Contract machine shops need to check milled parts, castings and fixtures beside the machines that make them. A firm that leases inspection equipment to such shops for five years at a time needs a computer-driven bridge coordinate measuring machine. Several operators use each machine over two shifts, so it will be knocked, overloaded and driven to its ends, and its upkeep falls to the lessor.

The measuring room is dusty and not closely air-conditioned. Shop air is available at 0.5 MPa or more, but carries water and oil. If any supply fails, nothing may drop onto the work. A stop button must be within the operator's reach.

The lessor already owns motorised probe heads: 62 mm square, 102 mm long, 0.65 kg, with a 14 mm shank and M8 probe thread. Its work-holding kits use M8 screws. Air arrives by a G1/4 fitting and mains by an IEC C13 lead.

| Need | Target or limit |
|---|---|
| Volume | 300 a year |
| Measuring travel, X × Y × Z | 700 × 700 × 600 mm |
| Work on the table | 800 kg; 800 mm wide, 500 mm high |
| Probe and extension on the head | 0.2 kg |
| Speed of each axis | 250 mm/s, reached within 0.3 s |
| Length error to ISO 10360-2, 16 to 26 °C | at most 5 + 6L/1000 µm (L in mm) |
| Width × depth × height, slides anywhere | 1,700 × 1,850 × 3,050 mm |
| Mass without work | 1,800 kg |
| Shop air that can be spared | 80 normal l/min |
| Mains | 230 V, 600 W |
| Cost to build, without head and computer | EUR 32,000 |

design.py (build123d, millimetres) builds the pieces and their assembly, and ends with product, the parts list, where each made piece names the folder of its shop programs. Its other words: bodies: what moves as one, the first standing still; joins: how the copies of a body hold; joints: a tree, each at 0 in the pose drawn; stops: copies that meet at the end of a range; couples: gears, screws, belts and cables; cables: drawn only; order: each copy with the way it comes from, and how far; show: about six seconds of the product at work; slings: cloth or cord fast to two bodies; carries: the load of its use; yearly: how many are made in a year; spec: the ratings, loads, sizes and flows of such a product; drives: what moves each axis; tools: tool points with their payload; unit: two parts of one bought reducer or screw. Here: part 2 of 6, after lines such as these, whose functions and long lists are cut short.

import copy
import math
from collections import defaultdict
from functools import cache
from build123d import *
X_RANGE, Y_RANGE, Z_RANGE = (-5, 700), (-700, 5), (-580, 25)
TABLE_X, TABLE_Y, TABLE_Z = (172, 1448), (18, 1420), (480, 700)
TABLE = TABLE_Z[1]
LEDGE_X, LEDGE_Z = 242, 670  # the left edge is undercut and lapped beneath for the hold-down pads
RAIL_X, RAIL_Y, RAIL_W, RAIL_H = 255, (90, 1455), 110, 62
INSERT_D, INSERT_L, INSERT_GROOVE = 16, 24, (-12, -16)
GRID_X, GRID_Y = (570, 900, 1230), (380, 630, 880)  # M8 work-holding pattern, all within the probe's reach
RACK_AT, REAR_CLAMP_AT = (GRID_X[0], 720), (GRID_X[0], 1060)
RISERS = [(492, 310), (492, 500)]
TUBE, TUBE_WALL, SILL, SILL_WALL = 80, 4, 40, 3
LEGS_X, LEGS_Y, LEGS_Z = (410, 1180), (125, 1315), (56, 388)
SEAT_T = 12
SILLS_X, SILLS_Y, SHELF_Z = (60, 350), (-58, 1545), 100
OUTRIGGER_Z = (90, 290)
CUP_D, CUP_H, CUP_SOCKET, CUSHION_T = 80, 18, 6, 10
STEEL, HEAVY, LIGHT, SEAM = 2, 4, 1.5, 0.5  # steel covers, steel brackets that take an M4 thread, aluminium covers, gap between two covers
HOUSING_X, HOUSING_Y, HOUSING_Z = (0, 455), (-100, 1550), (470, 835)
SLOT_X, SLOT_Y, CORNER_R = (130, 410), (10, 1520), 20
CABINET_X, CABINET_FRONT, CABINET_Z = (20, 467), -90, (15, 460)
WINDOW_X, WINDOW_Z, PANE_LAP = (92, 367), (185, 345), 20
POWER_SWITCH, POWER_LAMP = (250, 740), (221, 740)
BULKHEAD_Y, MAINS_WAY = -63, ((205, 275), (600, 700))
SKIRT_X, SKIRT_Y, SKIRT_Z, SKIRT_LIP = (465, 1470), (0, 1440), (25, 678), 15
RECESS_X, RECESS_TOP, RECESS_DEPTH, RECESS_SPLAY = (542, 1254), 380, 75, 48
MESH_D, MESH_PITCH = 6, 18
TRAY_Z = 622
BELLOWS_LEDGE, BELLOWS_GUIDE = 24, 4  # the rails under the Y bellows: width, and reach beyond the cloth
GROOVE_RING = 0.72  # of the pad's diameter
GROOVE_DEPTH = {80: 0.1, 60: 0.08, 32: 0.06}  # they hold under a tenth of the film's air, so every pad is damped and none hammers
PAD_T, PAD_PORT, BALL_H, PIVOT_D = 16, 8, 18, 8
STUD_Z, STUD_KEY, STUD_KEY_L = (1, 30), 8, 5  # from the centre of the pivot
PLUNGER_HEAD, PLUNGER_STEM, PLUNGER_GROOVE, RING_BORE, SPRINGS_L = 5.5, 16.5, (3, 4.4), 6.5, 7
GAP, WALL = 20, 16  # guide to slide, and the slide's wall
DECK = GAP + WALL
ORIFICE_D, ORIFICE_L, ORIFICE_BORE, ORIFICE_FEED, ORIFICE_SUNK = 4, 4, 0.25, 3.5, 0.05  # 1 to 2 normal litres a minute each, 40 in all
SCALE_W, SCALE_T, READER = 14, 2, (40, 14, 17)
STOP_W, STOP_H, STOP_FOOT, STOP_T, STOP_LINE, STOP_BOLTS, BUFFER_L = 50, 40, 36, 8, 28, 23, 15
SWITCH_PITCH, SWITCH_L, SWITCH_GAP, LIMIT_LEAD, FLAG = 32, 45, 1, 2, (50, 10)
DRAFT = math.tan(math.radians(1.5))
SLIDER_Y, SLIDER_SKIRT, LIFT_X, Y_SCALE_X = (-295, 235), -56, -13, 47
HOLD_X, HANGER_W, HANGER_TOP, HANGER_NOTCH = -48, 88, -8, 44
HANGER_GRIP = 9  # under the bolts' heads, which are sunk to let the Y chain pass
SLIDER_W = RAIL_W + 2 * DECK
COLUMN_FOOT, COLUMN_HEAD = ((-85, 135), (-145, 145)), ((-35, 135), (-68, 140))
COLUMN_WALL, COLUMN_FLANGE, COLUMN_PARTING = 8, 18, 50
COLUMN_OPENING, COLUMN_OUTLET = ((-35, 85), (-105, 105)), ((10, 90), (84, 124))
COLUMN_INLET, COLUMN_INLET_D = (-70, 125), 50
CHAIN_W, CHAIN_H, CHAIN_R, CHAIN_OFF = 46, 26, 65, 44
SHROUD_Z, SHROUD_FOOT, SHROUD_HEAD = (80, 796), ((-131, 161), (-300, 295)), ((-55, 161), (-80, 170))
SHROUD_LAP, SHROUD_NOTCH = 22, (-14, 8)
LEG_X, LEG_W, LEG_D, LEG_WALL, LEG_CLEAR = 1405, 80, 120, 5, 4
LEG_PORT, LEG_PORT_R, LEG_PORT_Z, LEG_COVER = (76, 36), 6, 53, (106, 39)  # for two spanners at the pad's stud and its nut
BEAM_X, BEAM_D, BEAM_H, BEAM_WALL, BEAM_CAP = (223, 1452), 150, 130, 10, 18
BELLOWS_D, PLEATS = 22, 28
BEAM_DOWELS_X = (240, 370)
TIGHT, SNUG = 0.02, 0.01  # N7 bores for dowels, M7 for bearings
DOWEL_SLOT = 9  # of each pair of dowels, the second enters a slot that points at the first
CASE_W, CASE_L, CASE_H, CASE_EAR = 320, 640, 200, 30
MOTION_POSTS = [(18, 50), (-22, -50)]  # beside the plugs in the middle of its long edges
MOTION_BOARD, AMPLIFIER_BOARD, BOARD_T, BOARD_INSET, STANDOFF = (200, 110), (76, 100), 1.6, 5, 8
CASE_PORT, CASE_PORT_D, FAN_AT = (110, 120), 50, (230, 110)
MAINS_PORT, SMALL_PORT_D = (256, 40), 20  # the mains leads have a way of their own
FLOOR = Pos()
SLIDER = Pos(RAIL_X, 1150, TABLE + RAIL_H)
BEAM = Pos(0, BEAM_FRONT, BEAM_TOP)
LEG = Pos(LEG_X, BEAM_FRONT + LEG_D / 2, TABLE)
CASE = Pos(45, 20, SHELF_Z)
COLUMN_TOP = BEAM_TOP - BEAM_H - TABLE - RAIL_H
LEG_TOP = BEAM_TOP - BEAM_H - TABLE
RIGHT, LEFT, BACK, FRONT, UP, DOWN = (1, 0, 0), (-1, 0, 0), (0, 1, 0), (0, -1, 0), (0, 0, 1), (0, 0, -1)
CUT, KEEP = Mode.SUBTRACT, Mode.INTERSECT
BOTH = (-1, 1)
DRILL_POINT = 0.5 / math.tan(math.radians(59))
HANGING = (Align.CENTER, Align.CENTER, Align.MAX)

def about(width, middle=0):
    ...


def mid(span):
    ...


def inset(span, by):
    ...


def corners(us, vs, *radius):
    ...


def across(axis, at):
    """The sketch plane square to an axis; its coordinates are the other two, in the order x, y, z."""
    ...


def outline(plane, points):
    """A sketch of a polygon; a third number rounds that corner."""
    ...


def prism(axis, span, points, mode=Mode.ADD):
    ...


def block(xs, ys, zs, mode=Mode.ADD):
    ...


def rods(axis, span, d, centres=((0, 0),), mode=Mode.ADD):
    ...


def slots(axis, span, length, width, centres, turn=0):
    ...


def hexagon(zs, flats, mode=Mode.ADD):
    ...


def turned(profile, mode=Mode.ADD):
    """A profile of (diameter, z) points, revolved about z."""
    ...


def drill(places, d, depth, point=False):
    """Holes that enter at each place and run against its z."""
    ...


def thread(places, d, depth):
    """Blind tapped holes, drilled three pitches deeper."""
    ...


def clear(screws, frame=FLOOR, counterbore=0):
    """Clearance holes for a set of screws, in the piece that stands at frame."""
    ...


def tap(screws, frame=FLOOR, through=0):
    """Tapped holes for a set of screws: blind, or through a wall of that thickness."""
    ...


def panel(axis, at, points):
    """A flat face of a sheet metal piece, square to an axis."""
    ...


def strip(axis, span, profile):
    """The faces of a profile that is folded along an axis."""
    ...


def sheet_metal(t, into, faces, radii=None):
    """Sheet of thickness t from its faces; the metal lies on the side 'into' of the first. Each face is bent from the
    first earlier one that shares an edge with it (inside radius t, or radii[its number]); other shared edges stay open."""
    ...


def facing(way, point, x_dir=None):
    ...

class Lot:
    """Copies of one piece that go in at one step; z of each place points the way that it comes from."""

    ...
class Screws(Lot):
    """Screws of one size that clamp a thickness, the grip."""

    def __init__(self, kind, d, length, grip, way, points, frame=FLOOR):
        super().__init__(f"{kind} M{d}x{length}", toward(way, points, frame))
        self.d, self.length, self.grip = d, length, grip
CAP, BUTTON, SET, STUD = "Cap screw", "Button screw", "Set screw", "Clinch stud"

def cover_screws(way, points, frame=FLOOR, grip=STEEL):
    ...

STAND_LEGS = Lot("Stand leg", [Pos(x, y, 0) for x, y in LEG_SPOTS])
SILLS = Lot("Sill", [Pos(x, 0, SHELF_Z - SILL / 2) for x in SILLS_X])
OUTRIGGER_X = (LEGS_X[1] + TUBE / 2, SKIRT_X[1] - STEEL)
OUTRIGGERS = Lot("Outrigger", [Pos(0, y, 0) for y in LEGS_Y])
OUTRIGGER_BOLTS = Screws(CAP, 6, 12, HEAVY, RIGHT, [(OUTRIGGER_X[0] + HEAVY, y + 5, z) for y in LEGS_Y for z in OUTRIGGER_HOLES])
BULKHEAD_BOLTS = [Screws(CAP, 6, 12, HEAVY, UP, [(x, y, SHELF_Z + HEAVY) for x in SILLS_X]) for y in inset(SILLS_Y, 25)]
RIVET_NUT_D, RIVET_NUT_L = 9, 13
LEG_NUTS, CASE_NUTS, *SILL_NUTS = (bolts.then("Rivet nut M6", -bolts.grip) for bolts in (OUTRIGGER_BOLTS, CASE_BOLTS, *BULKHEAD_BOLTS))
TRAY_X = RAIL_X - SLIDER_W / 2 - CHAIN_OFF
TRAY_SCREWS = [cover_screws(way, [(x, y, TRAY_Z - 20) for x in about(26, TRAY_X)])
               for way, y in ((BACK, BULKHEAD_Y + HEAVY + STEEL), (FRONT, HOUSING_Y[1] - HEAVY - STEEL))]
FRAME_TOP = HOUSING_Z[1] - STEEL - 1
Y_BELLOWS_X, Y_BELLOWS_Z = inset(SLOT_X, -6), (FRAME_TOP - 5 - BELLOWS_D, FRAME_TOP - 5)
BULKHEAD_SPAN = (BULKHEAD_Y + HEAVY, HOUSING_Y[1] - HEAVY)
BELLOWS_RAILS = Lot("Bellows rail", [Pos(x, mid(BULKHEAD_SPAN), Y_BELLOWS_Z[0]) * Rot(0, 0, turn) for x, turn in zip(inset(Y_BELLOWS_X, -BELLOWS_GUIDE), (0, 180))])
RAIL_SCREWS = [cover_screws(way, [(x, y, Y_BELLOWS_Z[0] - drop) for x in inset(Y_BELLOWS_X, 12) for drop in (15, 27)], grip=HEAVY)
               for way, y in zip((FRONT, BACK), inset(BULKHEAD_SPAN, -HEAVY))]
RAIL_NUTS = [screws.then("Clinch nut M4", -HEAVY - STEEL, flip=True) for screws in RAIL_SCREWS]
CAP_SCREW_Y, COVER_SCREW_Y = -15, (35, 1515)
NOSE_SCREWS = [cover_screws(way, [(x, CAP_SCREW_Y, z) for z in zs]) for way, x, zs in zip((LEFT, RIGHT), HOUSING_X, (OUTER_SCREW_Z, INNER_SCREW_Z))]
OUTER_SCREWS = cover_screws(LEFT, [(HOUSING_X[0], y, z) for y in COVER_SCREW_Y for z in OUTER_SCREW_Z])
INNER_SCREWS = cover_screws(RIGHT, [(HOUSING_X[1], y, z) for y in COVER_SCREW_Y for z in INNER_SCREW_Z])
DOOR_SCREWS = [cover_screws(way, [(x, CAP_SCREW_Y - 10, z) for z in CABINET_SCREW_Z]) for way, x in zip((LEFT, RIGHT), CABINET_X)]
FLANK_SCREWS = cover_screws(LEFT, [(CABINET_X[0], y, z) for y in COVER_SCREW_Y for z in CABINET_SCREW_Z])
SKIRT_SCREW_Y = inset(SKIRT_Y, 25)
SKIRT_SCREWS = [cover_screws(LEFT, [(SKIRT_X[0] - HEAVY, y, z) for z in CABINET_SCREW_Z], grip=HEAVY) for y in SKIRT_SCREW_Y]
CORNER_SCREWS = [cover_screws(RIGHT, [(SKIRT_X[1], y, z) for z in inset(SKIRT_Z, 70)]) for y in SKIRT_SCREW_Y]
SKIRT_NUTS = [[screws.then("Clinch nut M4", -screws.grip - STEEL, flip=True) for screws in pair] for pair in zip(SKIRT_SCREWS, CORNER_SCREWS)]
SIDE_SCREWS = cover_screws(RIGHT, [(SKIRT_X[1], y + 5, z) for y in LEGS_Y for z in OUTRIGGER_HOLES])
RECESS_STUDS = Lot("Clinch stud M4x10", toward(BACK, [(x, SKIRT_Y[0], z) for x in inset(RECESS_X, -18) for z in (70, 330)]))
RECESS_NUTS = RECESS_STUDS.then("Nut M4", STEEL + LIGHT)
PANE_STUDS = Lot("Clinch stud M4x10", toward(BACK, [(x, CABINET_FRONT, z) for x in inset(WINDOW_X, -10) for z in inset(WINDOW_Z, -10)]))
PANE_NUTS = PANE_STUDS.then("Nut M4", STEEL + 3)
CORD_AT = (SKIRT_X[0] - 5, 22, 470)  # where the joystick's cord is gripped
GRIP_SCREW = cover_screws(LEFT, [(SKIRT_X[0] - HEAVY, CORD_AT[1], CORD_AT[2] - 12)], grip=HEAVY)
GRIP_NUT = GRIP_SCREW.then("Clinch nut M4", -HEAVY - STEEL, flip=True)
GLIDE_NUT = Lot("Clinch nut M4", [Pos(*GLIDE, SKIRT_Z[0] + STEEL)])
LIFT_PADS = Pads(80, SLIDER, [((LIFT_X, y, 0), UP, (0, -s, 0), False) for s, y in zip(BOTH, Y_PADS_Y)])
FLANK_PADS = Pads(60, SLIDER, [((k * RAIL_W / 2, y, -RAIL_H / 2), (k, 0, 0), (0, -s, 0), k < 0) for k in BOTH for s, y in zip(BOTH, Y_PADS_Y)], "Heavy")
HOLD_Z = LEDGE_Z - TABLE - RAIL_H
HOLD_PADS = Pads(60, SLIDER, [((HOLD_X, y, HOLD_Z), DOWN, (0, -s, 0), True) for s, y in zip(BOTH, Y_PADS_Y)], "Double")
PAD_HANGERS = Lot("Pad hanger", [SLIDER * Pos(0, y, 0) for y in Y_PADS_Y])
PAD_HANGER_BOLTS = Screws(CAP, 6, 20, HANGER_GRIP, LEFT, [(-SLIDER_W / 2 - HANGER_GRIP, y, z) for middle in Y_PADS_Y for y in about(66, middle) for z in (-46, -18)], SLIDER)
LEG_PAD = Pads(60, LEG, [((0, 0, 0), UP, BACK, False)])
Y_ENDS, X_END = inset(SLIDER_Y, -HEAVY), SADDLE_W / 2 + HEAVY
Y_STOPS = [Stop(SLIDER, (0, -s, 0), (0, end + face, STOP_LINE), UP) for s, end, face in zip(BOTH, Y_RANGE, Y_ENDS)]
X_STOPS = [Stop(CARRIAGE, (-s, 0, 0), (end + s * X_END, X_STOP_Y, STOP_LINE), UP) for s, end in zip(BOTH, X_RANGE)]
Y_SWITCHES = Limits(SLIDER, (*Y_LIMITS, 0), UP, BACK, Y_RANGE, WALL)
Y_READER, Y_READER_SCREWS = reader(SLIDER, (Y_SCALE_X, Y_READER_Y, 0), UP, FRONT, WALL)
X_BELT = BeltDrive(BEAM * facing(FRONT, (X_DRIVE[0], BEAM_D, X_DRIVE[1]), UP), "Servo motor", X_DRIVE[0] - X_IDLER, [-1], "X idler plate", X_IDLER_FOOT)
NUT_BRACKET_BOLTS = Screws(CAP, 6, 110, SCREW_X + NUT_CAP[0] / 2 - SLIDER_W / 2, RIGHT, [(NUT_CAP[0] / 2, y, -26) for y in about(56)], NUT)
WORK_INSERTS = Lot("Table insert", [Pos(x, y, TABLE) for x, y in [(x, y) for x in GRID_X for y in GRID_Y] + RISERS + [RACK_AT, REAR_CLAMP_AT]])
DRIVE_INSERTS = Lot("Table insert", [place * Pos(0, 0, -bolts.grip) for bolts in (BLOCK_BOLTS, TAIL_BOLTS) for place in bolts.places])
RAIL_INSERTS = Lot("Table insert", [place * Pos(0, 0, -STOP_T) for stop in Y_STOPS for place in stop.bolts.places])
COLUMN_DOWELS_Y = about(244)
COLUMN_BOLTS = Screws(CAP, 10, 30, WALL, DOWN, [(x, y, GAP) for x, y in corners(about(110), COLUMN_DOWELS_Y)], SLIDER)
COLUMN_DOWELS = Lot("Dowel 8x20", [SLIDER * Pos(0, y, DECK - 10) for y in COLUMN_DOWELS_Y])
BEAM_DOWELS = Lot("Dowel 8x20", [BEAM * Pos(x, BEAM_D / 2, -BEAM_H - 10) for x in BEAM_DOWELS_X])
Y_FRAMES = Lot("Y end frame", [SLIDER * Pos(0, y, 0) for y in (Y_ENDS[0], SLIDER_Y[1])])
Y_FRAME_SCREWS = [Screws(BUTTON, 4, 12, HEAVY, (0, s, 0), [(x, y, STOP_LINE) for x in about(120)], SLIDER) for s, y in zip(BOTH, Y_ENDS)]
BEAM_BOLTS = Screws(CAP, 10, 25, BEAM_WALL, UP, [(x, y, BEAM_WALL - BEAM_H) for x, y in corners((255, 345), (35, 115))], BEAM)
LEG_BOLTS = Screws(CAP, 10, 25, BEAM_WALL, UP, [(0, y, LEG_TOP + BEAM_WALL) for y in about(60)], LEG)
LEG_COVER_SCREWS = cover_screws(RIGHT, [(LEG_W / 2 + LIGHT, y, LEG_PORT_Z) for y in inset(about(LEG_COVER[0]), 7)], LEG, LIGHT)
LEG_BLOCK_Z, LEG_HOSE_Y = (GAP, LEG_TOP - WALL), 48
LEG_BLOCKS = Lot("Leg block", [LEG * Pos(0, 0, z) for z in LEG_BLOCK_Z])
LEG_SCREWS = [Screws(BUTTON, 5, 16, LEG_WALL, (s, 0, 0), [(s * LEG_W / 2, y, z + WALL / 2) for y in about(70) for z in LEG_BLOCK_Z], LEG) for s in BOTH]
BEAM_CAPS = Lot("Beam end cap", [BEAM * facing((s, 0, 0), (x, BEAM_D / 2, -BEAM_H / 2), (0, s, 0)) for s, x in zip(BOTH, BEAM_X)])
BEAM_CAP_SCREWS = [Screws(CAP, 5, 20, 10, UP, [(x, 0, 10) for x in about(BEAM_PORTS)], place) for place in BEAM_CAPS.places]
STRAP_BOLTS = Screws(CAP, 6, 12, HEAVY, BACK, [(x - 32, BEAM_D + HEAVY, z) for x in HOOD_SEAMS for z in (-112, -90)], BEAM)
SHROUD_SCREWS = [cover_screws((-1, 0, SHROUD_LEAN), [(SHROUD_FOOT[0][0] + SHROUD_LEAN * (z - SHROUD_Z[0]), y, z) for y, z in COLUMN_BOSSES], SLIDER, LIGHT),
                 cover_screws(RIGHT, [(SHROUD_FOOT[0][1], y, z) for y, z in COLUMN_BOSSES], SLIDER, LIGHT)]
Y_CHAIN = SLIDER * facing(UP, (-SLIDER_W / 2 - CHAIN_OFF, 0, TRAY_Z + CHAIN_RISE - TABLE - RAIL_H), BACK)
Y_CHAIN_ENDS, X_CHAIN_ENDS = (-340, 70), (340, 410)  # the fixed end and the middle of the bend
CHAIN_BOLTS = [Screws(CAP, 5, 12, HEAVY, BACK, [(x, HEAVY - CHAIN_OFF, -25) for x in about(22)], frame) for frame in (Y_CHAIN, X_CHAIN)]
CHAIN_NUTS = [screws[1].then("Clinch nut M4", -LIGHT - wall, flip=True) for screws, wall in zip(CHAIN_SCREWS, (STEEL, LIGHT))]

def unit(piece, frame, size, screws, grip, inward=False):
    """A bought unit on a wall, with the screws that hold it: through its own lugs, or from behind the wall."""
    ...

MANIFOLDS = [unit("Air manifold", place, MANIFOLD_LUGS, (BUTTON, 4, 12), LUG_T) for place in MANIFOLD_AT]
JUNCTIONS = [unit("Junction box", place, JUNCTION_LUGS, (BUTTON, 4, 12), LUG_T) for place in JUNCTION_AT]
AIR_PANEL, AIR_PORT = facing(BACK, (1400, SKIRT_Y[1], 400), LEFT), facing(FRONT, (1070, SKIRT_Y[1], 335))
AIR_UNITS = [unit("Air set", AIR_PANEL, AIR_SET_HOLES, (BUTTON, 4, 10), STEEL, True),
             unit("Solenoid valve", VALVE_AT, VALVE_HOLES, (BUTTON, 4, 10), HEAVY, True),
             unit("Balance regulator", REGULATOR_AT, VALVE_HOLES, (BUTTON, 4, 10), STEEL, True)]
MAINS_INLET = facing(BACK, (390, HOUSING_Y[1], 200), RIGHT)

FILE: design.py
INLET_SCREWS = Screws("Pan screw", 3, 6, 2, UP, [(x, 0, 2) for x in about(36)], MAINS_INLET)
COMPUTER_SOCKET = Lot("Computer socket", [facing(BACK, (390, HOUSING_Y[1], 145))])
SENSOR_SOCKET = Lot("Sensor socket", [facing(BACK, (350, HOUSING_Y[1], 145))])  # for the thermometer that is laid on the work
SOCKET_NUTS = [socket_.then("Thin nut M12x1", -HEAVY, flip=True) for socket_ in (COMPUTER_SOCKET, SENSOR_SOCKET)]


def earthing(places, wall):
    """For each earth wire a stud of its own in a wall, with a toothed washer that bites through the paint, a lug and a nut."""
    stud = Lot("Earth stud M4x10", places)
    return stud, stud.then("Earth lock washer", wall), stud.then("Earth lug", wall + LUG_SHEET), stud.then("Nut M4", wall + 2 * LUG_SHEET)


LUG_SHEET = 0.8
REAR_EARTH = earthing([facing(FRONT, (390 - 25 * k, HOUSING_Y[1], 270), DOWN) for k in range(4)], HEAVY)
NOSE_EARTH = earthing([facing(RIGHT, (HOUSING_X[0], HOUSING_Y[0] + 28, 680), DOWN)], STEEL)

# Controller
SUPPLIES = {"Drive supply": ((215, 115, 30), (155, 405)), "Logic supply": ((99, 82, 30), (95, 285)),
            "Stop contactor": ((45, 58, 57), (255, 285)), "Stop relay": ((60, 76, 70), (190, 285)), "Head controller": ((140, 100, 40), (120, 545))}


def supply_holes(piece):
    (length, width, _), _ = SUPPLIES[piece]
    return [(s * (length / 2 - 10), s * (width / 2 - 10)) for s in BOTH]


def board_holes(size):
    return corners(*[inset(about(side), BOARD_INSET) for side in size]) + MOTION_POSTS * (size == MOTION_BOARD)


CASE_UNITS = [unit(piece, CASE * Pos(*at, STEEL), supply_holes(piece), (BUTTON, 4, 8), STEEL, True) for piece, (_, at) in SUPPLIES.items()]
MOTION_AT, AMPLIFIERS_AT = CASE * Pos(CASE_W / 2, 75, STANDOFF), [CASE * Pos(CASE_W / 2 + k * 80, 188, STANDOFF) for k in (-1, 0, 1)]
AMPLIFIERS = Lot("Amplifier board", AMPLIFIERS_AT)
BOARD_SCREWS = Screws("Pan screw", 3, 6, BOARD_T, UP, [(place * Pos(x, y, BOARD_T)).position for place, size in
                                                         [(MOTION_AT, MOTION_BOARD), *[(at, AMPLIFIER_BOARD) for at in AMPLIFIERS_AT]] for x, y in board_holes(size)])
STANDOFFS = BOARD_SCREWS.then("Standoff M3x8", -BOARD_T - STANDOFF)
FAN_HOLES = corners(*[about(71.5)] * 2)  # standard 80 mm fan
FAN, FAN_SCREWS = unit("Fan", CASE * facing(FRONT, (FAN_AT[0], CASE_L - STEEL, FAN_AT[1]), RIGHT), FAN_HOLES, (BUTTON, 4, 10), STEEL, True)
CASE_X = (CASE_EAR, CASE_W - CASE_EAR)
LID_SCREWS = [cover_screws((s, 0, 0), [(x + s * LIGHT, y, z) for y in inset((0, CASE_L), 14) for z in (40, 160)], CASE, LIGHT) for s, x in zip(BOTH, CASE_X)]
LID_NUTS = [screws.then("Clinch nut M4", -LIGHT - STEEL, flip=True) for screws in LID_SCREWS]
LIDS = Lot("Controller lid", [CASE, CASE * Pos(CASE_W, CASE_L, 0) * Rot(0, 0, 180)])

# Things on the table
BALL_STAND = Pos(GRID_X[1], GRID_Y[2], TABLE)
RACK, JOYSTICK = Pos(*RACK_AT, TABLE), Pos(497, 28, TABLE)
RISER_H, TOE_T, TOE_HEEL, SEAT_WASHER_T = 110, 16, -18, 6.8
RISER_BLOCKS = Lot("Riser block", [Pos(x, y, TABLE) for x, y in RISERS])
TOE_CLAMPS = Lot("Toe clamp", [Pos(GRID_X[0], GRID_Y[0], TABLE) * Rot(0, 0, 90), Pos(*REAR_CLAMP_AT, TABLE)])
RISER_BOLTS = Screws(CAP, 8, 100, 86, UP, [(x, y, TABLE + 86) for x, y in RISERS])
TOE_STUDS, TOE_WASHERS = TOE_CLAMPS.then("Threaded rod M8x75", 55), TOE_CLAMPS.then("Spherical washer", TOE_T)  # for work up to 25 high
TOE_NUTS, HEEL_SCREWS = TOE_WASHERS.then("Nut M8", SEAT_WASHER_T), Lot("Heel screw", [place * Pos(TOE_HEEL, 0, 0) for place in TOE_CLAMPS.places])
RACK_BOLT = Screws(CAP, 8, 30, TOE_T, UP, [(0, 0, TOE_T)], RACK)


# ======================================================================================================================
# Stand and table
# ======================================================================================================================


def box_section(axis, span, width, height, wall, radius):
    prism(axis, span, corners(about(width), about(height), radius))
    prism(axis, span, corners(about(width - 2 * wall), about(height - 2 * wall), *([radius - wall] if radius > wall else [])), CUT)


@cache
def make_stand_leg():
    with BuildPart() as leg:
        box_section("z", LEGS_Z, TUBE, TUBE, TUBE_WALL, 2 * TUBE_WALL)
        drill(LEG_NUTS.seen_from(STAND_LEGS.places[2])[:2], RIVET_NUT_D, TUBE_WALL)
    return leg.part


@cache
def make_stand_rail():
    with BuildPart() as rail:
        box_section("y", about(LEGS_Y[1] - LEGS_Y[0] - TUBE), TUBE, TUBE, TUBE_WALL, 2 * TUBE_WALL)
        drill([Pos(0, 0, TUBE / 2)], 22, TUBE_WALL)  # room for the middle jack
    return rail.part


@cache
def make_stand_brace():
    with BuildPart() as brace:
        box_section("x", about(LEGS_X[1] - LEGS_X[0] - TUBE), TUBE, TUBE, TUBE_WALL, 2 * TUBE_WALL)
        drill([Pos(0, 0, -TUBE / 2) * Rot(180, 0, 0)], 6.6, TUBE_WALL)  # vent for welding
    return brace.part


@cache
def make_sill():
    with BuildPart() as sill:
        box_section("y", SILLS_Y, SILL, SILL, SILL_WALL, 2 * SILL_WALL)
        for nuts in (*SILL_NUTS, CASE_NUTS):
            drill(nuts.seen_from(SILLS.places[0]), RIVET_NUT_D, SILL_WALL)
    return sill.part


@cache
def make_sill_tie():
    with BuildPart() as tie:
        box_section("x", about(SILLS_X[1] - SILLS_X[0] - SILL), SILL, SILL, SILL_WALL, 2 * SILL_WALL)
        drill([Pos(0, 0, -SILL / 2) * Rot(180, 0, 0)], 6.6, SILL_WALL)  # vent for welding
    return tie.part


@cache
def make_seat_plate():
    with BuildPart() as plate:
        prism("z", (0, SEAT_T), corners(about(TUBE), about(TUBE), 2 * TUBE_WALL))
        drill([Pos(0, 0, SEAT_T)], 20, SEAT_T)
    return plate.part


@cache
def make_levelling_foot():
    with BuildPart() as foot:
        turned([(0, 0), (100, 0), (100, 6), (40, 22), (20, 22), (20, 90), (0, 90)])
        hexagon((22, 32), 24)
    return foot.part


@cache
def make_support_cup():
    """Sits on the head of a jack screw."""
    with BuildPart() as cup:
        turned([(36, 0), (50, 0), (CUP_D, CUP_H - 6), (CUP_D, CUP_H), (0, CUP_H), (0, CUP_SOCKET), (35, CUP_SOCKET), (35, 0.5)])
    return cup.part


@cache
def make_support_cushion():
    with BuildPart() as cushion:
        rods("z", (0, CUSHION_T), CUP_D)
    return cushion.part


def make_granite_table():
    with BuildPart() as table:
        block(TABLE_X, TABLE_Y, TABLE_Z)
        chamfer(table.edges(), 2)
        block((TABLE_X[0], LEDGE_X), TABLE_Y, (TABLE_Z[0], LEDGE_Z), CUT)
        drill(WORK_INSERTS.places + DRIVE_INSERTS.places, INSERT_D + 0.2, INSERT_L + 0.3)
    return table.part


def make_granite_rail():
    with BuildPart() as rail:
        block(about(RAIL_W, RAIL_X), RAIL_Y, (TABLE, TABLE + RAIL_H))
        drill(RAIL_INSERTS.places, INSERT_D + 0.2, INSERT_L + 0.3)
    return rail.part


@cache
def make_table_insert():
    """M8, bonded 0.3 below the lapped face; the groove keys it into the resin."""
    top, bottom, (upper, lower) = -0.3, -0.3 - INSERT_L, INSERT_GROOVE
    with BuildPart() as insert:
        turned([(9, top), (INSERT_D - 1, top), (INSERT_D, top - 0.5), (INSERT_D, upper), (INSERT_D - 2, upper), (INSERT_D - 2, lower), (INSERT_D, lower),
                (INSERT_D, bottom), (8, bottom), (8, top - 0.5)])
    return insert.part


# ======================================================================================================================
# Fixed covers
# ======================================================================================================================

FRAME_X = inset(HOUSING_X, STEEL), inset(CABINET_X, STEEL)


def bulkhead_faces(y, flange_end, skirt_end, foot_end, top=FRAME_TOP):
    """A web across the housing and the cabinet, with a flange for each cover and a foot on the sills."""
    (left, right), (low_left, low_right), step = *FRAME_X, HOUSING_Z[0] + 4
    web = [(low_left, SHELF_Z), (low_right, SHELF_Z), (low_right, CABINET_Z[1] - 2), (right, CABINET_Z[1] - 2), (right, FRAME_TOP, 3),
           *([(SLOT_X[1] - 1, FRAME_TOP), (SLOT_X[1] - 1, top), (SLOT_X[0] + 1, top), (SLOT_X[0] + 1, FRAME_TOP)] if top > FRAME_TOP else []),
           (left, FRAME_TOP, 3), (left, step), (low_left, step)]
    return [panel("y", y, web),
            panel("x", left, corners((y, flange_end), (step + 16, FRAME_TOP - 10))),
            panel("x", right, corners((y, flange_end), (TABLE + 12, FRAME_TOP - 10))),
            panel("x", low_left, corners((y, flange_end), (SHELF_Z + 20, CABINET_Z[1] - 20))),
            panel("x", low_right, corners((y, skirt_end), (SHELF_Z + 20, CABINET_Z[1] - 20))),
            panel("z", SHELF_Z, corners(inset(SILLS_X, -SILL / 2), (y, foot_end)))]


def make_front_bulkhead():
    """Carries the covers and the front Y bellows."""
    reach, web = COVER_SCREW_Y[0] + 15, (BULKHEAD_Y, BULKHEAD_Y + HEAVY)
    with BuildPart() as bulkhead:
        sheet_metal(HEAVY, BACK, bulkhead_faces(BULKHEAD_Y, reach, reach, SILLS_Y[0] + 40))
        prism("y", web, corners(inset(WINDOW_X, -5), inset(WINDOW_Z, -5), 10), CUT)
        prism("y", web, corners(*MAINS_WAY, 10), CUT)
        for screws in (*NOSE_SCREWS, OUTER_SCREWS, INNER_SCREWS, *DOOR_SCREWS, FLANK_SCREWS, TRAY_SCREWS[0]):
            tap(screws, through=HEAVY)
        for screws in (SKIRT_SCREWS[0], BULKHEAD_BOLTS[0], RAIL_SCREWS[0]):
            clear(screws)
    return bulkhead.part


def make_rear_bulkhead():
    """Closes the housing and the cabinet, and carries the air valve and the mains inlet."""
    y, web = HOUSING_Y[1], (HOUSING_Y[1] - HEAVY, HOUSING_Y[1])
    with BuildPart() as bulkhead:
        sheet_metal(HEAVY, FRONT, bulkhead_faces(y, COVER_SCREW_Y[1] - 15, SKIRT_SCREW_Y[1] - 15, SILLS_Y[1] - 40, HOUSING_Z[1])
                    + [panel("z", HOUSING_Z[1], corners(inset(SLOT_X, 1), (y, SLOT_Y[1])))])
        for screws in (OUTER_SCREWS, INNER_SCREWS, FLANK_SCREWS, TRAY_SCREWS[1], INLET_SCREWS):
            tap(screws, through=HEAVY)
        for screws in (SKIRT_SCREWS[1], BULKHEAD_BOLTS[1], RAIL_SCREWS[1], AIR_UNITS[1][1]):
            clear(screws)
        drill(COMPUTER_SOCKET.places + SENSOR_SOCKET.places, 12.2, HEAVY)
        drill(REAR_EARTH[0].seen_from(FLOOR, -HEAVY), 4, HEAVY)
        block(about(28, MAINS_INLET.position.X), web, about(32, MAINS_INLET.position.Z), CUT)  # IEC 60320 C14 inlet
        slots("y", web, 60, 6, [(x, 170) for x in range(80, 230, 16)], 90)
    return bulkhead.part


@cache
def make_outrigger():
    """Holds the side cover off a leg."""
    with BuildPart() as outrigger:
        sheet_metal(HEAVY, BACK, [strip("z", OUTRIGGER_Z, [(OUTRIGGER_X[0], 25), (OUTRIGGER_X[0], -20), (OUTRIGGER_X[1], -20), (OUTRIGGER_X[1], 25)])[k] for k in (1, 0, 2)])
        prism("y", (-20, 0), corners(inset(OUTRIGGER_X, 50), inset(OUTRIGGER_Z, 45), 20), CUT)
        clear(OUTRIGGER_BOLTS, OUTRIGGERS.places[0])
        tap(SIDE_SCREWS, OUTRIGGERS.places[0], through=HEAVY)
    return outrigger.part


def make_chain_tray():
    """Runs between the bulkheads under the Y chain."""
    xs, ys = about(CHAIN_W + 18, TRAY_X), BULKHEAD_SPAN
    with BuildPart() as tray:
        sheet_metal(STEEL, DOWN, [panel("z", TRAY_Z, corners(xs, ys)), *[panel("x", x, corners(inset(ys, 8), (TRAY_Z, TRAY_Z - 30))) for x in xs],
                                  *[panel("y", y, corners(inset(xs, 8), (TRAY_Z, TRAY_Z - 30))) for y in ys]])
        slots("z", (TRAY_Z - STEEL, TRAY_Z), 130, 42, [(TRAY_X, Y_CHAIN.position.Y + Y_CHAIN_ENDS[0] - 95)], 90)
        for screws in TRAY_SCREWS:
            clear(screws)
        drill(CHAIN_NUTS[0].seen_from(FLOOR), 5.4, STEEL)
    return tray.part


@cache
def make_bellows_rail():
    """Runs between the bulkheads."""
    ys = about(BULKHEAD_SPAN[1] - BULKHEAD_SPAN[0])
    with BuildPart() as rail:
        sheet_metal(STEEL, DOWN, [panel("z", 0, corners((STEEL, BELLOWS_LEDGE), ys)), panel("x", STEEL, corners(inset(ys, 12), (0, BELLOWS_D + 2))),
                                  *[panel("y", y, corners((8, BELLOWS_LEDGE), (0, -35))) for y in ys]])
        for nuts in RAIL_NUTS:
            drill(nuts.seen_from(BELLOWS_RAILS.places[0])[:2], 5.4, STEEL)
    return rail.part


def make_housing_nose():
    (left, right), front, (low, top) = HOUSING_X, HOUSING_Y[0], HOUSING_Z
    with BuildPart() as nose:
        sheet_metal(STEEL, BACK, [panel("y", front, corners(HOUSING_X, HOUSING_Z)),
                                  panel("z", top, [(left, front, CORNER_R), (right, front, CORNER_R), (right, SLOT_Y[0]), (left, SLOT_Y[0])]),
                                  *[panel("x", x, corners((front, SLOT_Y[0]), HOUSING_Z)) for x in HOUSING_X]], {2: CORNER_R - STEEL, 3: CORNER_R - STEEL})
        block(about(26, POWER_SWITCH[0]), (front, front + STEEL), about(22, POWER_SWITCH[1]), CUT)
        rods("y", (front, front + STEEL), 8, [POWER_LAMP], CUT)
        drill(NOSE_EARTH[0].seen_from(FLOOR, -STEEL), 4, STEEL)
        for screws in NOSE_SCREWS:
            clear(screws)
    return nose.part


def make_outer_cover():
    ys, x = (SLOT_Y[0] + SEAM, HOUSING_Y[1]), HOUSING_X[0]
    with BuildPart() as cover:
        sheet_metal(STEEL, RIGHT, [panel("x", x, corners(ys, HOUSING_Z)), panel("z", HOUSING_Z[1], corners((x, SLOT_X[0]), ys)),
                                   panel("z", HOUSING_Z[0], corners((x, CABINET_X[0]), ys))])
        clear(OUTER_SCREWS)
    return cover.part


def make_inner_cover():
    (front, rear), (low, top), x, drop = (SLOT_Y[0] + SEAM, HOUSING_Y[1]), HOUSING_Z, HOUSING_X[1], TABLE_Y[1] + 3
    with BuildPart() as cover:
        sheet_metal(STEEL, LEFT, [panel("x", x, [(front, top), (rear, top), (rear, low), (drop, low), (drop, TABLE + 3, 3), (front, TABLE + 3)]),
                                  panel("z", top, corners((SLOT_X[1], x), (front, rear)))])
        clear(INNER_SCREWS)
    return cover.part


def make_cabinet_front():
    with BuildPart() as front:
        sheet_metal(STEEL, BACK, [panel("y", CABINET_FRONT, corners(CABINET_X, CABINET_Z)),
                                  *[panel("x", x, corners((CABINET_FRONT, y), CABINET_Z)) for x, y in zip(CABINET_X, (SLOT_Y[0], SKIRT_Y[0] - 1))]],
                    {1: CORNER_R - STEEL, 2: CORNER_R - STEEL})
        prism("y", (CABINET_FRONT, CABINET_FRONT + STEEL), corners(WINDOW_X, WINDOW_Z, 2), CUT)
        drill(PANE_STUDS.seen_from(FLOOR, -STEEL), 4, STEEL)
        for screws in DOOR_SCREWS:
            clear(screws)
    return front.part


def make_window_pane():
    with BuildPart() as pane:
        prism("y", (CABINET_FRONT + STEEL, CABINET_FRONT + STEEL + 3), corners(inset(WINDOW_X, -PANE_LAP), inset(WINDOW_Z, -PANE_LAP), 5))
        drill(PANE_NUTS.places, 5.5, 3)
    return pane.part


def make_cabinet_side():
    """With the controller's air vents."""
    ys, x = (SLOT_Y[0] + SEAM, HOUSING_Y[1]), CABINET_X[0]
    with BuildPart() as side:
        sheet_metal(STEEL, RIGHT, [panel("x", x, corners(ys, CABINET_Z)), *[panel("z", z, corners((x, x + SKIRT_LIP), inset(ys, 8))) for z in CABINET_Z]])
        slots("x", (x, x + STEEL), 100, 6, [(y, 240) for y in range(160, 480, 20)], 90)
        clear(FLANK_SCREWS)
    return side.part


def skirt_faces(y, way, face):
    """The front or rear of the skirt round the granite, with its lip and the flanges at its ends."""
    (left, right), (low, top) = (SKIRT_X[0], SKIRT_X[1] - STEEL), SKIRT_Z
    return [panel("y", y, face), panel("z", top, corners((left, right), (y, y + way * SKIRT_LIP))),
            panel("x", left, corners((y, y + way * 40), (low + 10, TABLE_Z[0] - 10))), panel("x", right, corners((y, y + way * 40), (low + 10, top - 10)))]


def make_apron():
    (left, right), (low, top), y = (SKIRT_X[0], SKIRT_X[1] - STEEL), SKIRT_Z, SKIRT_Y[0]
    face = [(left, low), (RECESS_X[0], low), (RECESS_X[0], RECESS_TOP), (RECESS_X[1], RECESS_TOP), (RECESS_X[1], low), (right, low), (right, top), (left, top)]
    with BuildPart() as apron:
        sheet_metal(STEEL, BACK, skirt_faces(y, 1, face) + [panel("z", low, corners((RECESS_X[1] + 20, right - 10), (y, y + 36)))])
        drill(RECESS_STUDS.seen_from(FLOOR, -STEEL), 4, STEEL)
        drill([place for nuts in (*SKIRT_NUTS[0], GLIDE_NUT, GRIP_NUT) for place in nuts.places], 5.4, STEEL)
    return apron.part


def make_recess_panel():
    (left, right), y, zs = RECESS_X, SKIRT_Y[0] + STEEL, (SKIRT_Z[0] + 6, RECESS_TOP + 4)
    inner = inset(RECESS_X, RECESS_SPLAY)
    hat = strip("z", zs, [(left - 30, y), (left, y), (inner[0], RECESS_DEPTH), (inner[1], RECESS_DEPTH), (right, y), (right + 30, y)])
    soffit = panel("z", zs[1], [(inner[0] + 6, RECESS_DEPTH), (inner[1] - 6, RECESS_DEPTH), (inner[1] - 6, y + 2), (inner[0] + 6, y + 2)])
    with BuildPart() as recess:
        sheet_metal(LIGHT, BACK, [hat[k] for k in (2, 1, 3, 0, 4)] + [soffit])
        grid = GridLocations(MESH_PITCH, MESH_PITCH, int((inner[1] - inner[0]) / MESH_PITCH) - 1, int((zs[1] - zs[0]) / MESH_PITCH) - 1)
        centre = facing(FRONT, (mid(inner), RECESS_DEPTH - 1, mid(zs)), RIGHT)
        drill([centre * spot for spot in grid.locations], MESH_D, LIGHT + 2)
        drill(RECESS_NUTS.places, 5.5, LIGHT)
    return recess.part


def make_rear_cover():
    """Carries the air set and the balance regulator."""
    with BuildPart() as cover:
        sheet_metal(STEEL, FRONT, skirt_faces(SKIRT_Y[1], -1, corners((SKIRT_X[0], SKIRT_X[1] - STEEL), SKIRT_Z)))
        drill([place for nuts in SKIRT_NUTS[1] for place in nuts.places], 5.4, STEEL)
        drill([AIR_PORT * Pos(0, 0, STEEL)], SMALL_PORT_D + 6, STEEL)
        for _, screws in AIR_UNITS[::2]:
            clear(screws)
    return cover.part


def make_side_cover():
    x, ys = SKIRT_X[1], inset(SKIRT_Y, 3)
    with BuildPart() as cover:
        sheet_metal(STEEL, LEFT, [panel("x", x, corners(ys, SKIRT_Z)), panel("z", SKIRT_Z[1], corners((TABLE_X[1] + 3, x), inset(SKIRT_Y, SKIRT_LIP + 1))),
                                  panel("z", SKIRT_Z[0], corners((x - 20, x), inset(SKIRT_Y, 45)))])
        for screws in (*CORNER_SCREWS, SIDE_SCREWS):
            clear(screws)
    return cover.part


def make_glide():
    with BuildPart() as glide:
        turned([(0, 0), (32, 0), (32, 18, 3), (12, 18), (12, SKIRT_Z[0]), (4, SKIRT_Z[0]), (4, 36), (0, 36)])
    return glide.part


def make_power_switch():
    with BuildPart() as switch:
        block(about(30), about(27), (0, 3))
        prism("x", about(24), [(-10, 3), (10, 3), (10, 8), (0, 5), (-10, 4)])
        block(about(25.9), about(21.9), (-24, 0))
        block(about(27), about(8), (-6, -STEEL))
    return switch.part


def make_edge_guard():
    """Lines the opening by which the mains leads reach the switch."""
    def frame(ys, by, mode=Mode.ADD):
        prism("y", ys, corners(*[inset(span, by) for span in MAINS_WAY], 10 - by), mode)

    web = (BULKHEAD_Y, BULKHEAD_Y + HEAVY)
    with BuildPart() as guard:
        frame(inset(web, -1.5), -4)
        frame(web, -5, CUT)
        frame(web, 0)
        frame(inset(web, -2), 2, CUT)
    return guard.part


def make_cord_grip():
    """Squeezes the joystick's cord, so that a pull never reaches its plug."""
    x, y, z = CORD_AT
    with BuildPart() as grip:
        rods("y", about(12, y), 10, [(x, z)])
        block((SKIRT_X[0] - HEAVY, SKIRT_X[0]), about(12, y), (z - 18, z))
        rods("y", about(12, y), 6, [(x, z)], CUT)
        clear(GRIP_SCREW)
    return grip.part


def make_switch_boot():
    """Stretched 6% over the switch's body."""
    with BuildPart() as boot:
        prism("z", (-36, -10), corners(about(31), about(27), 2))
        block(about(24.4), about(20.6), (-34.5, -10), CUT)
        block(about(22), (-14, 0), (-34.5, -25.5), CUT)
        block((-16, 0), about(10), (-34.5, -27), CUT)
    return boot.part


def make_inlet_boot():
    """Stretched 6% over the mains inlet's body."""
    with BuildPart() as boot:
        prism("z", (-48, -12), corners(about(34), about(38), 2))
        block(about(26), about(29.8), (-46.5, -12), CUT)
        rods("z", (-48, -46), 14, mode=CUT)
    return boot.part


@cache
def make_earth_lug():
    with BuildPart() as lug:
        ring(8, 4.3, LUG_SHEET)
        block((3, 9), about(3.6), (0, LUG_SHEET))
        rods("x", (8, 16), 4, [(0, 2)])
    return lug.part


def make_power_lamp():
    with BuildPart() as lamp:
        turned([(0, 4), (7, 4), (11, 2), (11, 0), (7.9, 0), (7.9, -STEEL), (8.8, -STEEL), (7.9, -6), (7.9, -22), (0, -22)])
    return lamp.part


def bellows(axis, span, run, depth):
    """Pleated cloth along run with a stiff leaf at each end; it is drawn out along the axis."""
    step, half = (run[1] - run[0] - 2) / (2 * PLEATS), 0.2 * math.hypot(1, (run[1] - run[0]) / (2 * PLEATS * BELLOWS_D))
    folds = [(run[0] + 1 + k * step, depth[k % 2]) for k in range(1, 2 * PLEATS)]
    rise = 2 * half * BELLOWS_D / step
    upper = [(u, v + (0 if k % 2 == 0 else rise)) for k, (u, v) in enumerate(folds)]
    lower = [(u, v - (rise if k % 2 == 0 else 0)) for k, (u, v) in enumerate(folds)]
    prism(axis, span, [(run[0], depth[0]), (run[0], depth[1]), (run[0] + 1, depth[1]), (run[0] + 1, depth[0] + rise), *upper, (run[1] - 1, depth[0] + rise),
                       (run[1] - 1, depth[1]), (run[1], depth[1]), (run[1], depth[0]), (run[1] - 1, depth[0]), *lower[::-1], (run[0] + 1, depth[0])])


def make_front_bellows():
    with BuildPart() as cloth:
        bellows("x", Y_BELLOWS_X, (BULKHEAD_SPAN[0], SLIDER.position.Y + Y_ENDS[0]), Y_BELLOWS_Z)
    return cloth.part


def make_rear_bellows():
    with BuildPart() as cloth:
        bellows("x", Y_BELLOWS_X, (SLIDER.position.Y + Y_ENDS[1], BULKHEAD_SPAN[1]), Y_BELLOWS_Z)
    return cloth.part


# ======================================================================================================================
# Air bearings, scales and stops
# ======================================================================================================================


def air_pad(d):
    """Air comes in at the rim and leaves by the orifice; four grooves lead it out to a ring groove. The stud's ball end pivots in the cone."""
    apex = BALL_H - PIVOT_D / math.sqrt(2)
    turned([(0, 0), (d - 1, 0), (d, 0.5), (d, PAD_T - 2), (d - 4, PAD_T), (2 * (PAD_T - apex), PAD_T), (0, apex)])
    seat = ORIFICE_SUNK + ORIFICE_L  # the orifice stops on this shoulder; the chamfer takes the rim that pressing raises
    turned([(0, 0), (ORIFICE_D + 0.4, 0), (ORIFICE_D, 0.2), (ORIFICE_D, seat), (0, seat)], CUT)
    drill([Rot(180, 0, 0)], ORIFICE_FEED, PAD_PORT - 1, point=True)
    ring_r, vee = round(GROOVE_RING * d / 2), [(-GROOVE_DEPTH[d] - 1, -1), (GROOVE_DEPTH[d] + 1, -1), (0, GROOVE_DEPTH[d])]
    add(Solid.revolve(Face(Wire.make_polygon([(ring_r + r, 0, z) for r, z in vee])), 360, Axis.Z), mode=CUT)
    for axis in "xy":
        prism(axis, about(2 * ring_r), vee, CUT)
    port = facing(RIGHT, (d / 2, 0, PAD_PORT))
    drill([port], 9, 1)
    drill([port], 5, 8)
    drill([port], 4.2, d / 2, point=True)


@cache
def make_air_pad_80():
    with BuildPart() as pad:
        air_pad(80)
    return pad.part


@cache
def make_air_pad_60():
    with BuildPart() as pad:
        air_pad(60)
    return pad.part


@cache
def make_air_pad_32():
    with BuildPart() as pad:
        air_pad(32)
    return pad.part


@cache
def make_orifice():
    d = ORIFICE_D + 0.03
    with BuildPart() as orifice:
        turned([(ORIFICE_BORE, 0), (d, 0), (d, ORIFICE_L - 0.3), (d - 0.6, ORIFICE_L), (ORIFICE_BORE, ORIFICE_L)])
        drill([Pos(0, 0, ORIFICE_L)], 2, 2, point=True)
    return orifice.part


@cache
def make_hose_barb():
    with BuildPart() as barb:
        hexagon((0, 3), 7)
        turned([(1.8, -4), (5, -4), (5, 1), (2.8, 1), (2.8, 6), (3.4, 6), (2.4, 9), (1.8, 9)])
        rods("z", (0, 3), 1.8, mode=CUT)
    return barb.part


def ball_seat(places, ball, sunk=0):
    """A drilled pocket whose cone bears the ball on a ring, with the ball's centre sunk so far."""
    drill(places, ball + 0.1, sunk + ball / 2 / math.sin(math.radians(59)) - (ball + 0.1) * DRILL_POINT, point=True)


def pad_stud():
    """M12 x 1, with a hexagon to set it by."""
    (low, top), neck = STUD_Z, STUD_Z[1] - STUD_KEY_L
    turned([(0, low), (10.6, low), (12, low + 0.7), (12, neck - 0.7), (10.6, neck), (0, neck)])
    hexagon((neck, top), STUD_KEY)


def ball_end(length):
    Sphere(PIVOT_D / 2, arc_size2=0, align=HANGING)
    rods("z", (0, length), PIVOT_D)


@cache
def make_pad_stud():
    with BuildPart() as stud:
        pad_stud()
        ball_end(STUD_Z[0])
    return stud.part


@cache
def make_preload_stud():
    """Takes the plunger and its disc springs."""
    mouth = facing(DOWN, (0, 0, STUD_Z[0]))
    with BuildPart() as stud:
        pad_stud()
        drill([mouth], PIVOT_D + 0.1, PLUNGER_HEAD + SPRINGS_L - STUD_Z[0])
        drill([mouth], 3.2, PLUNGER_STEM + 2 - STUD_Z[0], point=True)
        turned([(0, STUD_Z[0]), (PIVOT_D + 0.9, STUD_Z[0]), (0, STUD_Z[0] + PIVOT_D / 2 + 0.45)], CUT)
    return stud.part

@cache
def make_pad_plunger():
    """Its stem guides the discs, and its O-ring keeps them all in the stud."""
    with BuildPart() as plunger:
        ball_end(PLUNGER_HEAD)
        turned([(0, PLUNGER_HEAD), (3.1, PLUNGER_HEAD), (3.1, PLUNGER_STEM - 0.4), (2.3, PLUNGER_STEM), (0, PLUNGER_STEM)])
        turned(corners((RING_BORE, PIVOT_D + 1), PLUNGER_GROOVE), CUT)
    return plunger.part


@cache
def make_plunger_ring():
    with BuildPart() as o_ring:
        Torus((RING_BORE + 1) / 2, 0.5)
    return o_ring.part


@cache
def make_disc_springs(layers):
    """Fitted 7 long. Twelve discs of 0.5 and a shim (8.8 when free) press with 355 N, fourteen of 0.4 (8.4) with 130 N, six nested pairs of 0.5 and a shim (7.6) with 500 N."""
    folds = [2 * k * SPRINGS_L / layers for k in range(layers // 2 + 1)]
    with BuildPart() as springs:
        turned([(3.2, 0), *[p for z, up in zip(folds, folds[1:]) for p in ((8, z), (6, (z + up) / 2))], (8, SPRINGS_L), (3.2, SPRINGS_L)])
    return springs.part


def scale_strip(travel):
    block(about(travel[1] - travel[0] + 55), about(SCALE_W), (0, SCALE_T))


@cache
def make_long_scale():
    with BuildPart() as strip_:
        scale_strip(X_RANGE)
    return strip_.part


def make_z_scale():
    with BuildPart() as strip_:
        scale_strip(Z_RANGE)
    return strip_.part


@cache
def make_read_head():
    with BuildPart() as head:
        block(about(READER[0]), about(READER[1]), (-READER[2], 0))
        rods("x", (READER[0] / 2, READER[0] / 2 + 6), 6, [(0, -8)])
        drill([Pos(x, 0, 0) for x in about(24)], 3, 10)
    return head.part


STOP_SECTION = [(0, 0), (STOP_H, 0), (STOP_H, -STOP_T), (STOP_T, -STOP_T), (STOP_T, -STOP_FOOT), (0, -STOP_FOOT)]


@cache
def make_stop_angle():
    with BuildPart() as angle:
        prism("x", about(STOP_W), STOP_SECTION)
        drill([Pos(0, STOP_LINE, 0)], 6, STOP_T)
        clear(Y_STOPS[0].bolts, Y_STOPS[0].frame)
    return angle.part


@cache
def make_buffer():
    with BuildPart() as buffer:
        turned([(0, -STOP_T), (6, -STOP_T), (6, 0), (15, 0), (15, BUFFER_L, 2), (0, BUFFER_L)])
    return buffer.part


@cache
def make_proximity_switch():
    with BuildPart() as switch:
        turned([(0, 0), (8, 0), (8, SWITCH_L), (6, SWITCH_L), (5, SWITCH_L + 6), (0, SWITCH_L + 6)])
    return switch.part


@cache
def make_limit_flag():
    with BuildPart() as flag:
        prism("z", (0, STEEL), corners(*map(about, FLAG), 1))
    return flag.part


@cache
def make_temperature_sensor():
    with BuildPart() as sensor:
        prism("z", (0, 6), corners(about(20), about(10), 2))
    return sensor.part


# ======================================================================================================================
# Bridge
# ======================================================================================================================


def slider_room(roof=GAP):
    """The drafted channel over the rail."""
    half = [(RAIL_W / 2 + GAP + (GAP - z) * DRAFT, z, *radius) for z, *radius in ((SLIDER_SKIRT - 10,), (roof, 3))]
    return half + [(-x, *rest) for x, *rest in half[::-1]]


def make_slider():
    """A sand casting that straddles the rail."""
    out, inner = SLIDER_W / 2, RAIL_W / 2 + GAP
    with BuildPart() as slider:
        block(about(SLIDER_W), SLIDER_Y, (SLIDER_SKIRT, DECK))
        prism("y", SLIDER_Y, slider_room(), CUT)
        LIFT_PADS.holes(SLIDER)
        FLANK_PADS.holes(SLIDER)
        Y_SWITCHES.holes(SLIDER)
        clear(COLUMN_BOLTS, SLIDER)
        clear(Y_READER_SCREWS, SLIDER)
        drill(COLUMN_DOWELS.seen_from(SLIDER, -10), 8 - TIGHT, 10, point=True)
        for screws in (*Y_FRAME_SCREWS, MANIFOLDS[0][1]):
            tap(screws, SLIDER)
        drill(NUT_BRACKET_BOLTS.seen_from(SLIDER, NUT_BRACKET_BOLTS.grip)[:1], 6, WALL)
        thread(NUT_BRACKET_BOLTS.seen_from(SLIDER, NUT_BRACKET_BOLTS.grip)[1:], 6, WALL)
        for bolts in (CHAIN_BOLTS[0], PAD_HANGER_BOLTS):
            tap(bolts, SLIDER, through=WALL)
        rods("x", (-out, 1 - inner), 22, [(y, 2) for y in (-45, 45)], CUT)  # ways for the hoses and the read head's lead
    return slider.part


HANGER_SECTION = [(-SLIDER_W / 2, HANGER_TOP), (-SLIDER_W / 2 - WALL, HANGER_TOP), (-SLIDER_W / 2 - WALL, HOLD_Z - DECK, 3), (HOLD_X + 20, HOLD_Z - DECK),
                  (HOLD_X + 20, HOLD_Z - GAP), (-SLIDER_W / 2, HOLD_Z - GAP, 6)]


@cache
def make_pad_hanger():
    """Reaches under the granite's edge and holds the bridge down."""
    with BuildPart() as hanger:
        prism("y", about(HANGER_W), HANGER_SECTION)
        slots("x", (-SLIDER_W / 2 - WALL, -SLIDER_W / 2), 2 * HANGER_NOTCH, HANGER_NOTCH, [(0, (HANGER_NOTCH - RAIL_H) / 2)], 90)
        HOLD_PADS.holes(PAD_HANGERS.places[0], 0)
        clear(PAD_HANGER_BOLTS, PAD_HANGERS.places[0], counterbore=WALL - HANGER_GRIP)
    return hanger.part


def column_section(z, inside=0):
    """The column's outline at a height: its front and back lean away from the parting."""
    f = (z - DECK) / (COLUMN_TOP - DECK)
    (left, right), (front, rear) = (inset([a + f * (b - a) for a, b in zip(foot, head)], inside) for foot, head in zip(COLUMN_FOOT, COLUMN_HEAD))
    a, b, r = (COLUMN_PARTING - left) * DRAFT, (right - COLUMN_PARTING) * DRAFT, max(14 - inside, 6)
    return outline(across("z", z), [(left, front + a, r), (COLUMN_PARTING, front), (right, front + b, r), (right, rear - b, r), (COLUMN_PARTING, rear), (left, rear - a, r)])


def column_room():
    """The hollow of the column, with its three openings."""
    with BuildPart() as room:
        loft([column_section(z, COLUMN_WALL) for z in (DECK + COLUMN_FLANGE, COLUMN_TOP - COLUMN_FLANGE)], ruled=True)
        fillet([edge for end in room.faces().filter_by(Plane.XY) for edge in end.edges()], 4)
        prism("z", (DECK - 60, DECK + COLUMN_FLANGE + 1), corners(*COLUMN_OPENING, 15))
        prism("z", (COLUMN_TOP - COLUMN_FLANGE - 1, COLUMN_TOP + 60), corners(*COLUMN_OUTLET, 12))
        rods("x", (COLUMN_FOOT[0][0] - 40, COLUMN_FOOT[0][0] + 30), COLUMN_INLET_D, [COLUMN_INLET])
    return room.part


def column_bosses():
    """Cones for the cover's screws, ending on the cover's inside."""
    for screws in SHROUD_SCREWS:
        for place, reach in zip(screws.seen_from(SLIDER, LIGHT), (44, 44, 28, 28) if screws is SHROUD_SCREWS[0] else (28,) * 4):
            with Locations(place):
                Cone(5.5 + reach * math.tan(math.radians(8)), 5.5, reach, align=HANGING)


def make_column():
    """A cored sand casting; the cables climb inside it."""
    with BuildPart() as column:
        loft([column_section(z) for z in (DECK, COLUMN_TOP)], ruled=True)
        column_bosses()
        add(column_room(), mode=CUT)
        for screws in (COLUMN_BOLTS, BEAM_BOLTS):
            tap(screws, SLIDER, through=COLUMN_FLANGE)
        drill(COLUMN_DOWELS.seen_from(SLIDER, -10 - COLUMN_FLANGE)[:1], 8, COLUMN_FLANGE)
        slots("z", (DECK, DECK + COLUMN_FLANGE), DOWEL_SLOT, 8, [(0, COLUMN_DOWELS_Y[1])], 90)
        drill(BEAM_DOWELS.seen_from(SLIDER, -10), 8 - TIGHT, 10, point=True)
        for screws in SHROUD_SCREWS:
            tap(screws, SLIDER)
    return column.part


def shroud_corner(i, j, along_y=0):
    """The lower and upper end of an upright edge of the column's cover."""
    return [(box[0][i], box[1][j] + along_y, z) for box, z in zip((SHROUD_FOOT, SHROUD_HEAD), SHROUD_Z)]


def shroud_faces(edges):
    return [[a[0], b[0], b[1], a[1]] for a, b in zip(edges, edges[1:])]


def make_column_front_cover():
    """The inner side and the sloping front, which laps round the outer corner."""
    with BuildPart() as cover:
        sheet_metal(LIGHT, LEFT, shroud_faces([shroud_corner(1, 1, -SHROUD_LAP - SEAM), shroud_corner(1, 0), shroud_corner(0, 0), shroud_corner(0, 0, SHROUD_LAP)]))
        lean = (SHROUD_HEAD[1][0] - SHROUD_FOOT[1][0], SHROUD_Z[1] - SHROUD_Z[0])
        with Locations(facing((0, -lean[1], lean[0]), (0, SHROUD_FOOT[1][0], SHROUD_Z[0]), RIGHT)):
            block((SHROUD_FOOT[0][0] + 10, SHROUD_NOTCH[0]), (-1, SHROUD_NOTCH[1]), (-LIGHT - 1, 1), CUT)
        clear(SHROUD_SCREWS[1], SLIDER)
    return cover.part


def make_column_rear_cover():
    """The leaning outer side and the back."""
    with BuildPart() as cover:
        sheet_metal(LIGHT, RIGHT, shroud_faces([shroud_corner(0, 0, SHROUD_LAP + SEAM), shroud_corner(0, 1), shroud_corner(1, 1), shroud_corner(1, 1, -SHROUD_LAP)]))
        clear(SHROUD_SCREWS[0], SLIDER)
    return cover.part


@cache
def make_y_end_frame():
    """Takes a bellows and the buffer."""
    (left, right), out = [x - RAIL_X for x in Y_BELLOWS_X], SLIDER_W / 2 - 15
    low, top = (z + 1 - TABLE - RAIL_H for z in Y_BELLOWS_Z)
    with BuildPart() as frame:
        prism("y", (0, HEAVY), [(-out, GAP - 3, 3), (out, GAP - 3, 3), (out, low, 3), (right, low), (right, top), (left, top), (left, low), (-out, low, 3)])
        clear(Y_FRAME_SCREWS[0], Y_FRAMES.places[0])
    return frame.part


def make_leg():
    with BuildPart() as leg:
        box_section("z", (LEG_CLEAR, LEG_TOP), LEG_W, LEG_D, LEG_WALL, 4)
        for screws in LEG_SCREWS:
            clear(screws, LEG)
        prism("x", (LEG_W / 2 - LEG_WALL, LEG_W / 2), corners(about(LEG_PORT[0]), about(LEG_PORT[1], LEG_PORT_Z), LEG_PORT_R), CUT)
        tap(LEG_COVER_SCREWS, LEG, through=LEG_WALL)
    return leg.part


def make_leg_cover():
    """On the leg's far side."""
    with BuildPart() as cover:
        prism("x", (LEG_W / 2, LEG_W / 2 + LIGHT), corners(about(LEG_COVER[0]), about(LEG_COVER[1], LEG_PORT_Z), 4))
        clear(LEG_COVER_SCREWS, LEG)
    return cover.part


@cache
def make_leg_block():
    """One carries the pad's stud in the foot, one takes the beam's bolts."""
    with BuildPart() as plug:
        prism("z", (0, WALL), corners(about(LEG_W - 2 * LEG_WALL - 0.1), about(LEG_D - 2 * LEG_WALL - 0.4), 3))
        LEG_PAD.holes(LEG_BLOCKS.places[0])
        tap(LEG_BOLTS, LEG_BLOCKS.places[1], through=WALL)
        drill([Pos(0, LEG_HOSE_Y, WALL)], 11, WALL)
        for screws in LEG_SCREWS:
            tap(screws, LEG_BLOCKS.places[0])
    return plug.part


def beam_room():
    """The inside of the extrusion, with a screw port in its front and rear wall."""
    (front, rear), (low, top), port = inset((0, BEAM_D), BEAM_WALL), inset((-BEAM_H, 0), BEAM_WALL), about(12, -BEAM_H / 2)
    return [(front, low, 3), (rear, low, 3), (rear, port[0] - 6), (rear - 7, port[0]), (rear - 7, port[1]), (rear, port[1] + 6),
            (rear, top, 3), (front, top, 3), (front, port[1] + 6), (front + 7, port[1]), (front + 7, port[0]), (front, port[0] - 6)]


BEAM_HOSE = (432, -112)


def make_beam():
    """The X guide: its front shows below the bellows."""
    with BuildPart() as beam:
        block(BEAM_X, (0, BEAM_D), (-BEAM_H, 0))
        prism("x", BEAM_X, beam_room(), CUT)
        for bolts in (BEAM_BOLTS, LEG_BOLTS):
            clear(bolts, BEAM)
            drill(bolts.seen_from(BEAM, BEAM_WALL - BEAM_H), 18, BEAM_WALL)  # the bolts go in through the top
        for screws in (X_STOPS[0].bolts, X_STOPS[1].bolts, STRAP_BOLTS, JUNCTIONS[0][1]):
            tap(screws, BEAM, through=BEAM_WALL)
        for bolts in (X_BELT.bolts, X_BELT.far_bolts):
            tap(bolts, BEAM, through=BEAM_WALL + 2)
        for screws in BEAM_CAP_SCREWS:
            tap(screws, BEAM)
        drill(BEAM_DOWELS.seen_from(BEAM, -10 - BEAM_WALL)[:1], 8, BEAM_WALL)
        slots("z", (-BEAM_H, BEAM_WALL - BEAM_H), DOWEL_SLOT, 8, [(BEAM_DOWELS_X[1], BEAM_D / 2)])
        rods("y", (BEAM_D - BEAM_WALL, BEAM_D), 9, [BEAM_HOSE], CUT)
        rods("z", (-BEAM_H, BEAM_WALL - BEAM_H), 9, [(LEG_X, LEG_D / 2 + LEG_HOSE_Y)], CUT)
    return beam.part


@cache
def make_beam_end_cap():
    with BuildPart() as cap:
        prism("z", (0, BEAM_CAP), corners(about(BEAM_D), about(BEAM_H), 1.5))
        prism("z", (0, BEAM_CAP - 5), corners(about(BEAM_D - 44), about(BEAM_H - 16), 12), CUT)
        clear(BEAM_CAP_SCREWS[0], BEAM_CAPS.places[0], counterbore=BEAM_CAP - 10)
    return cap.part
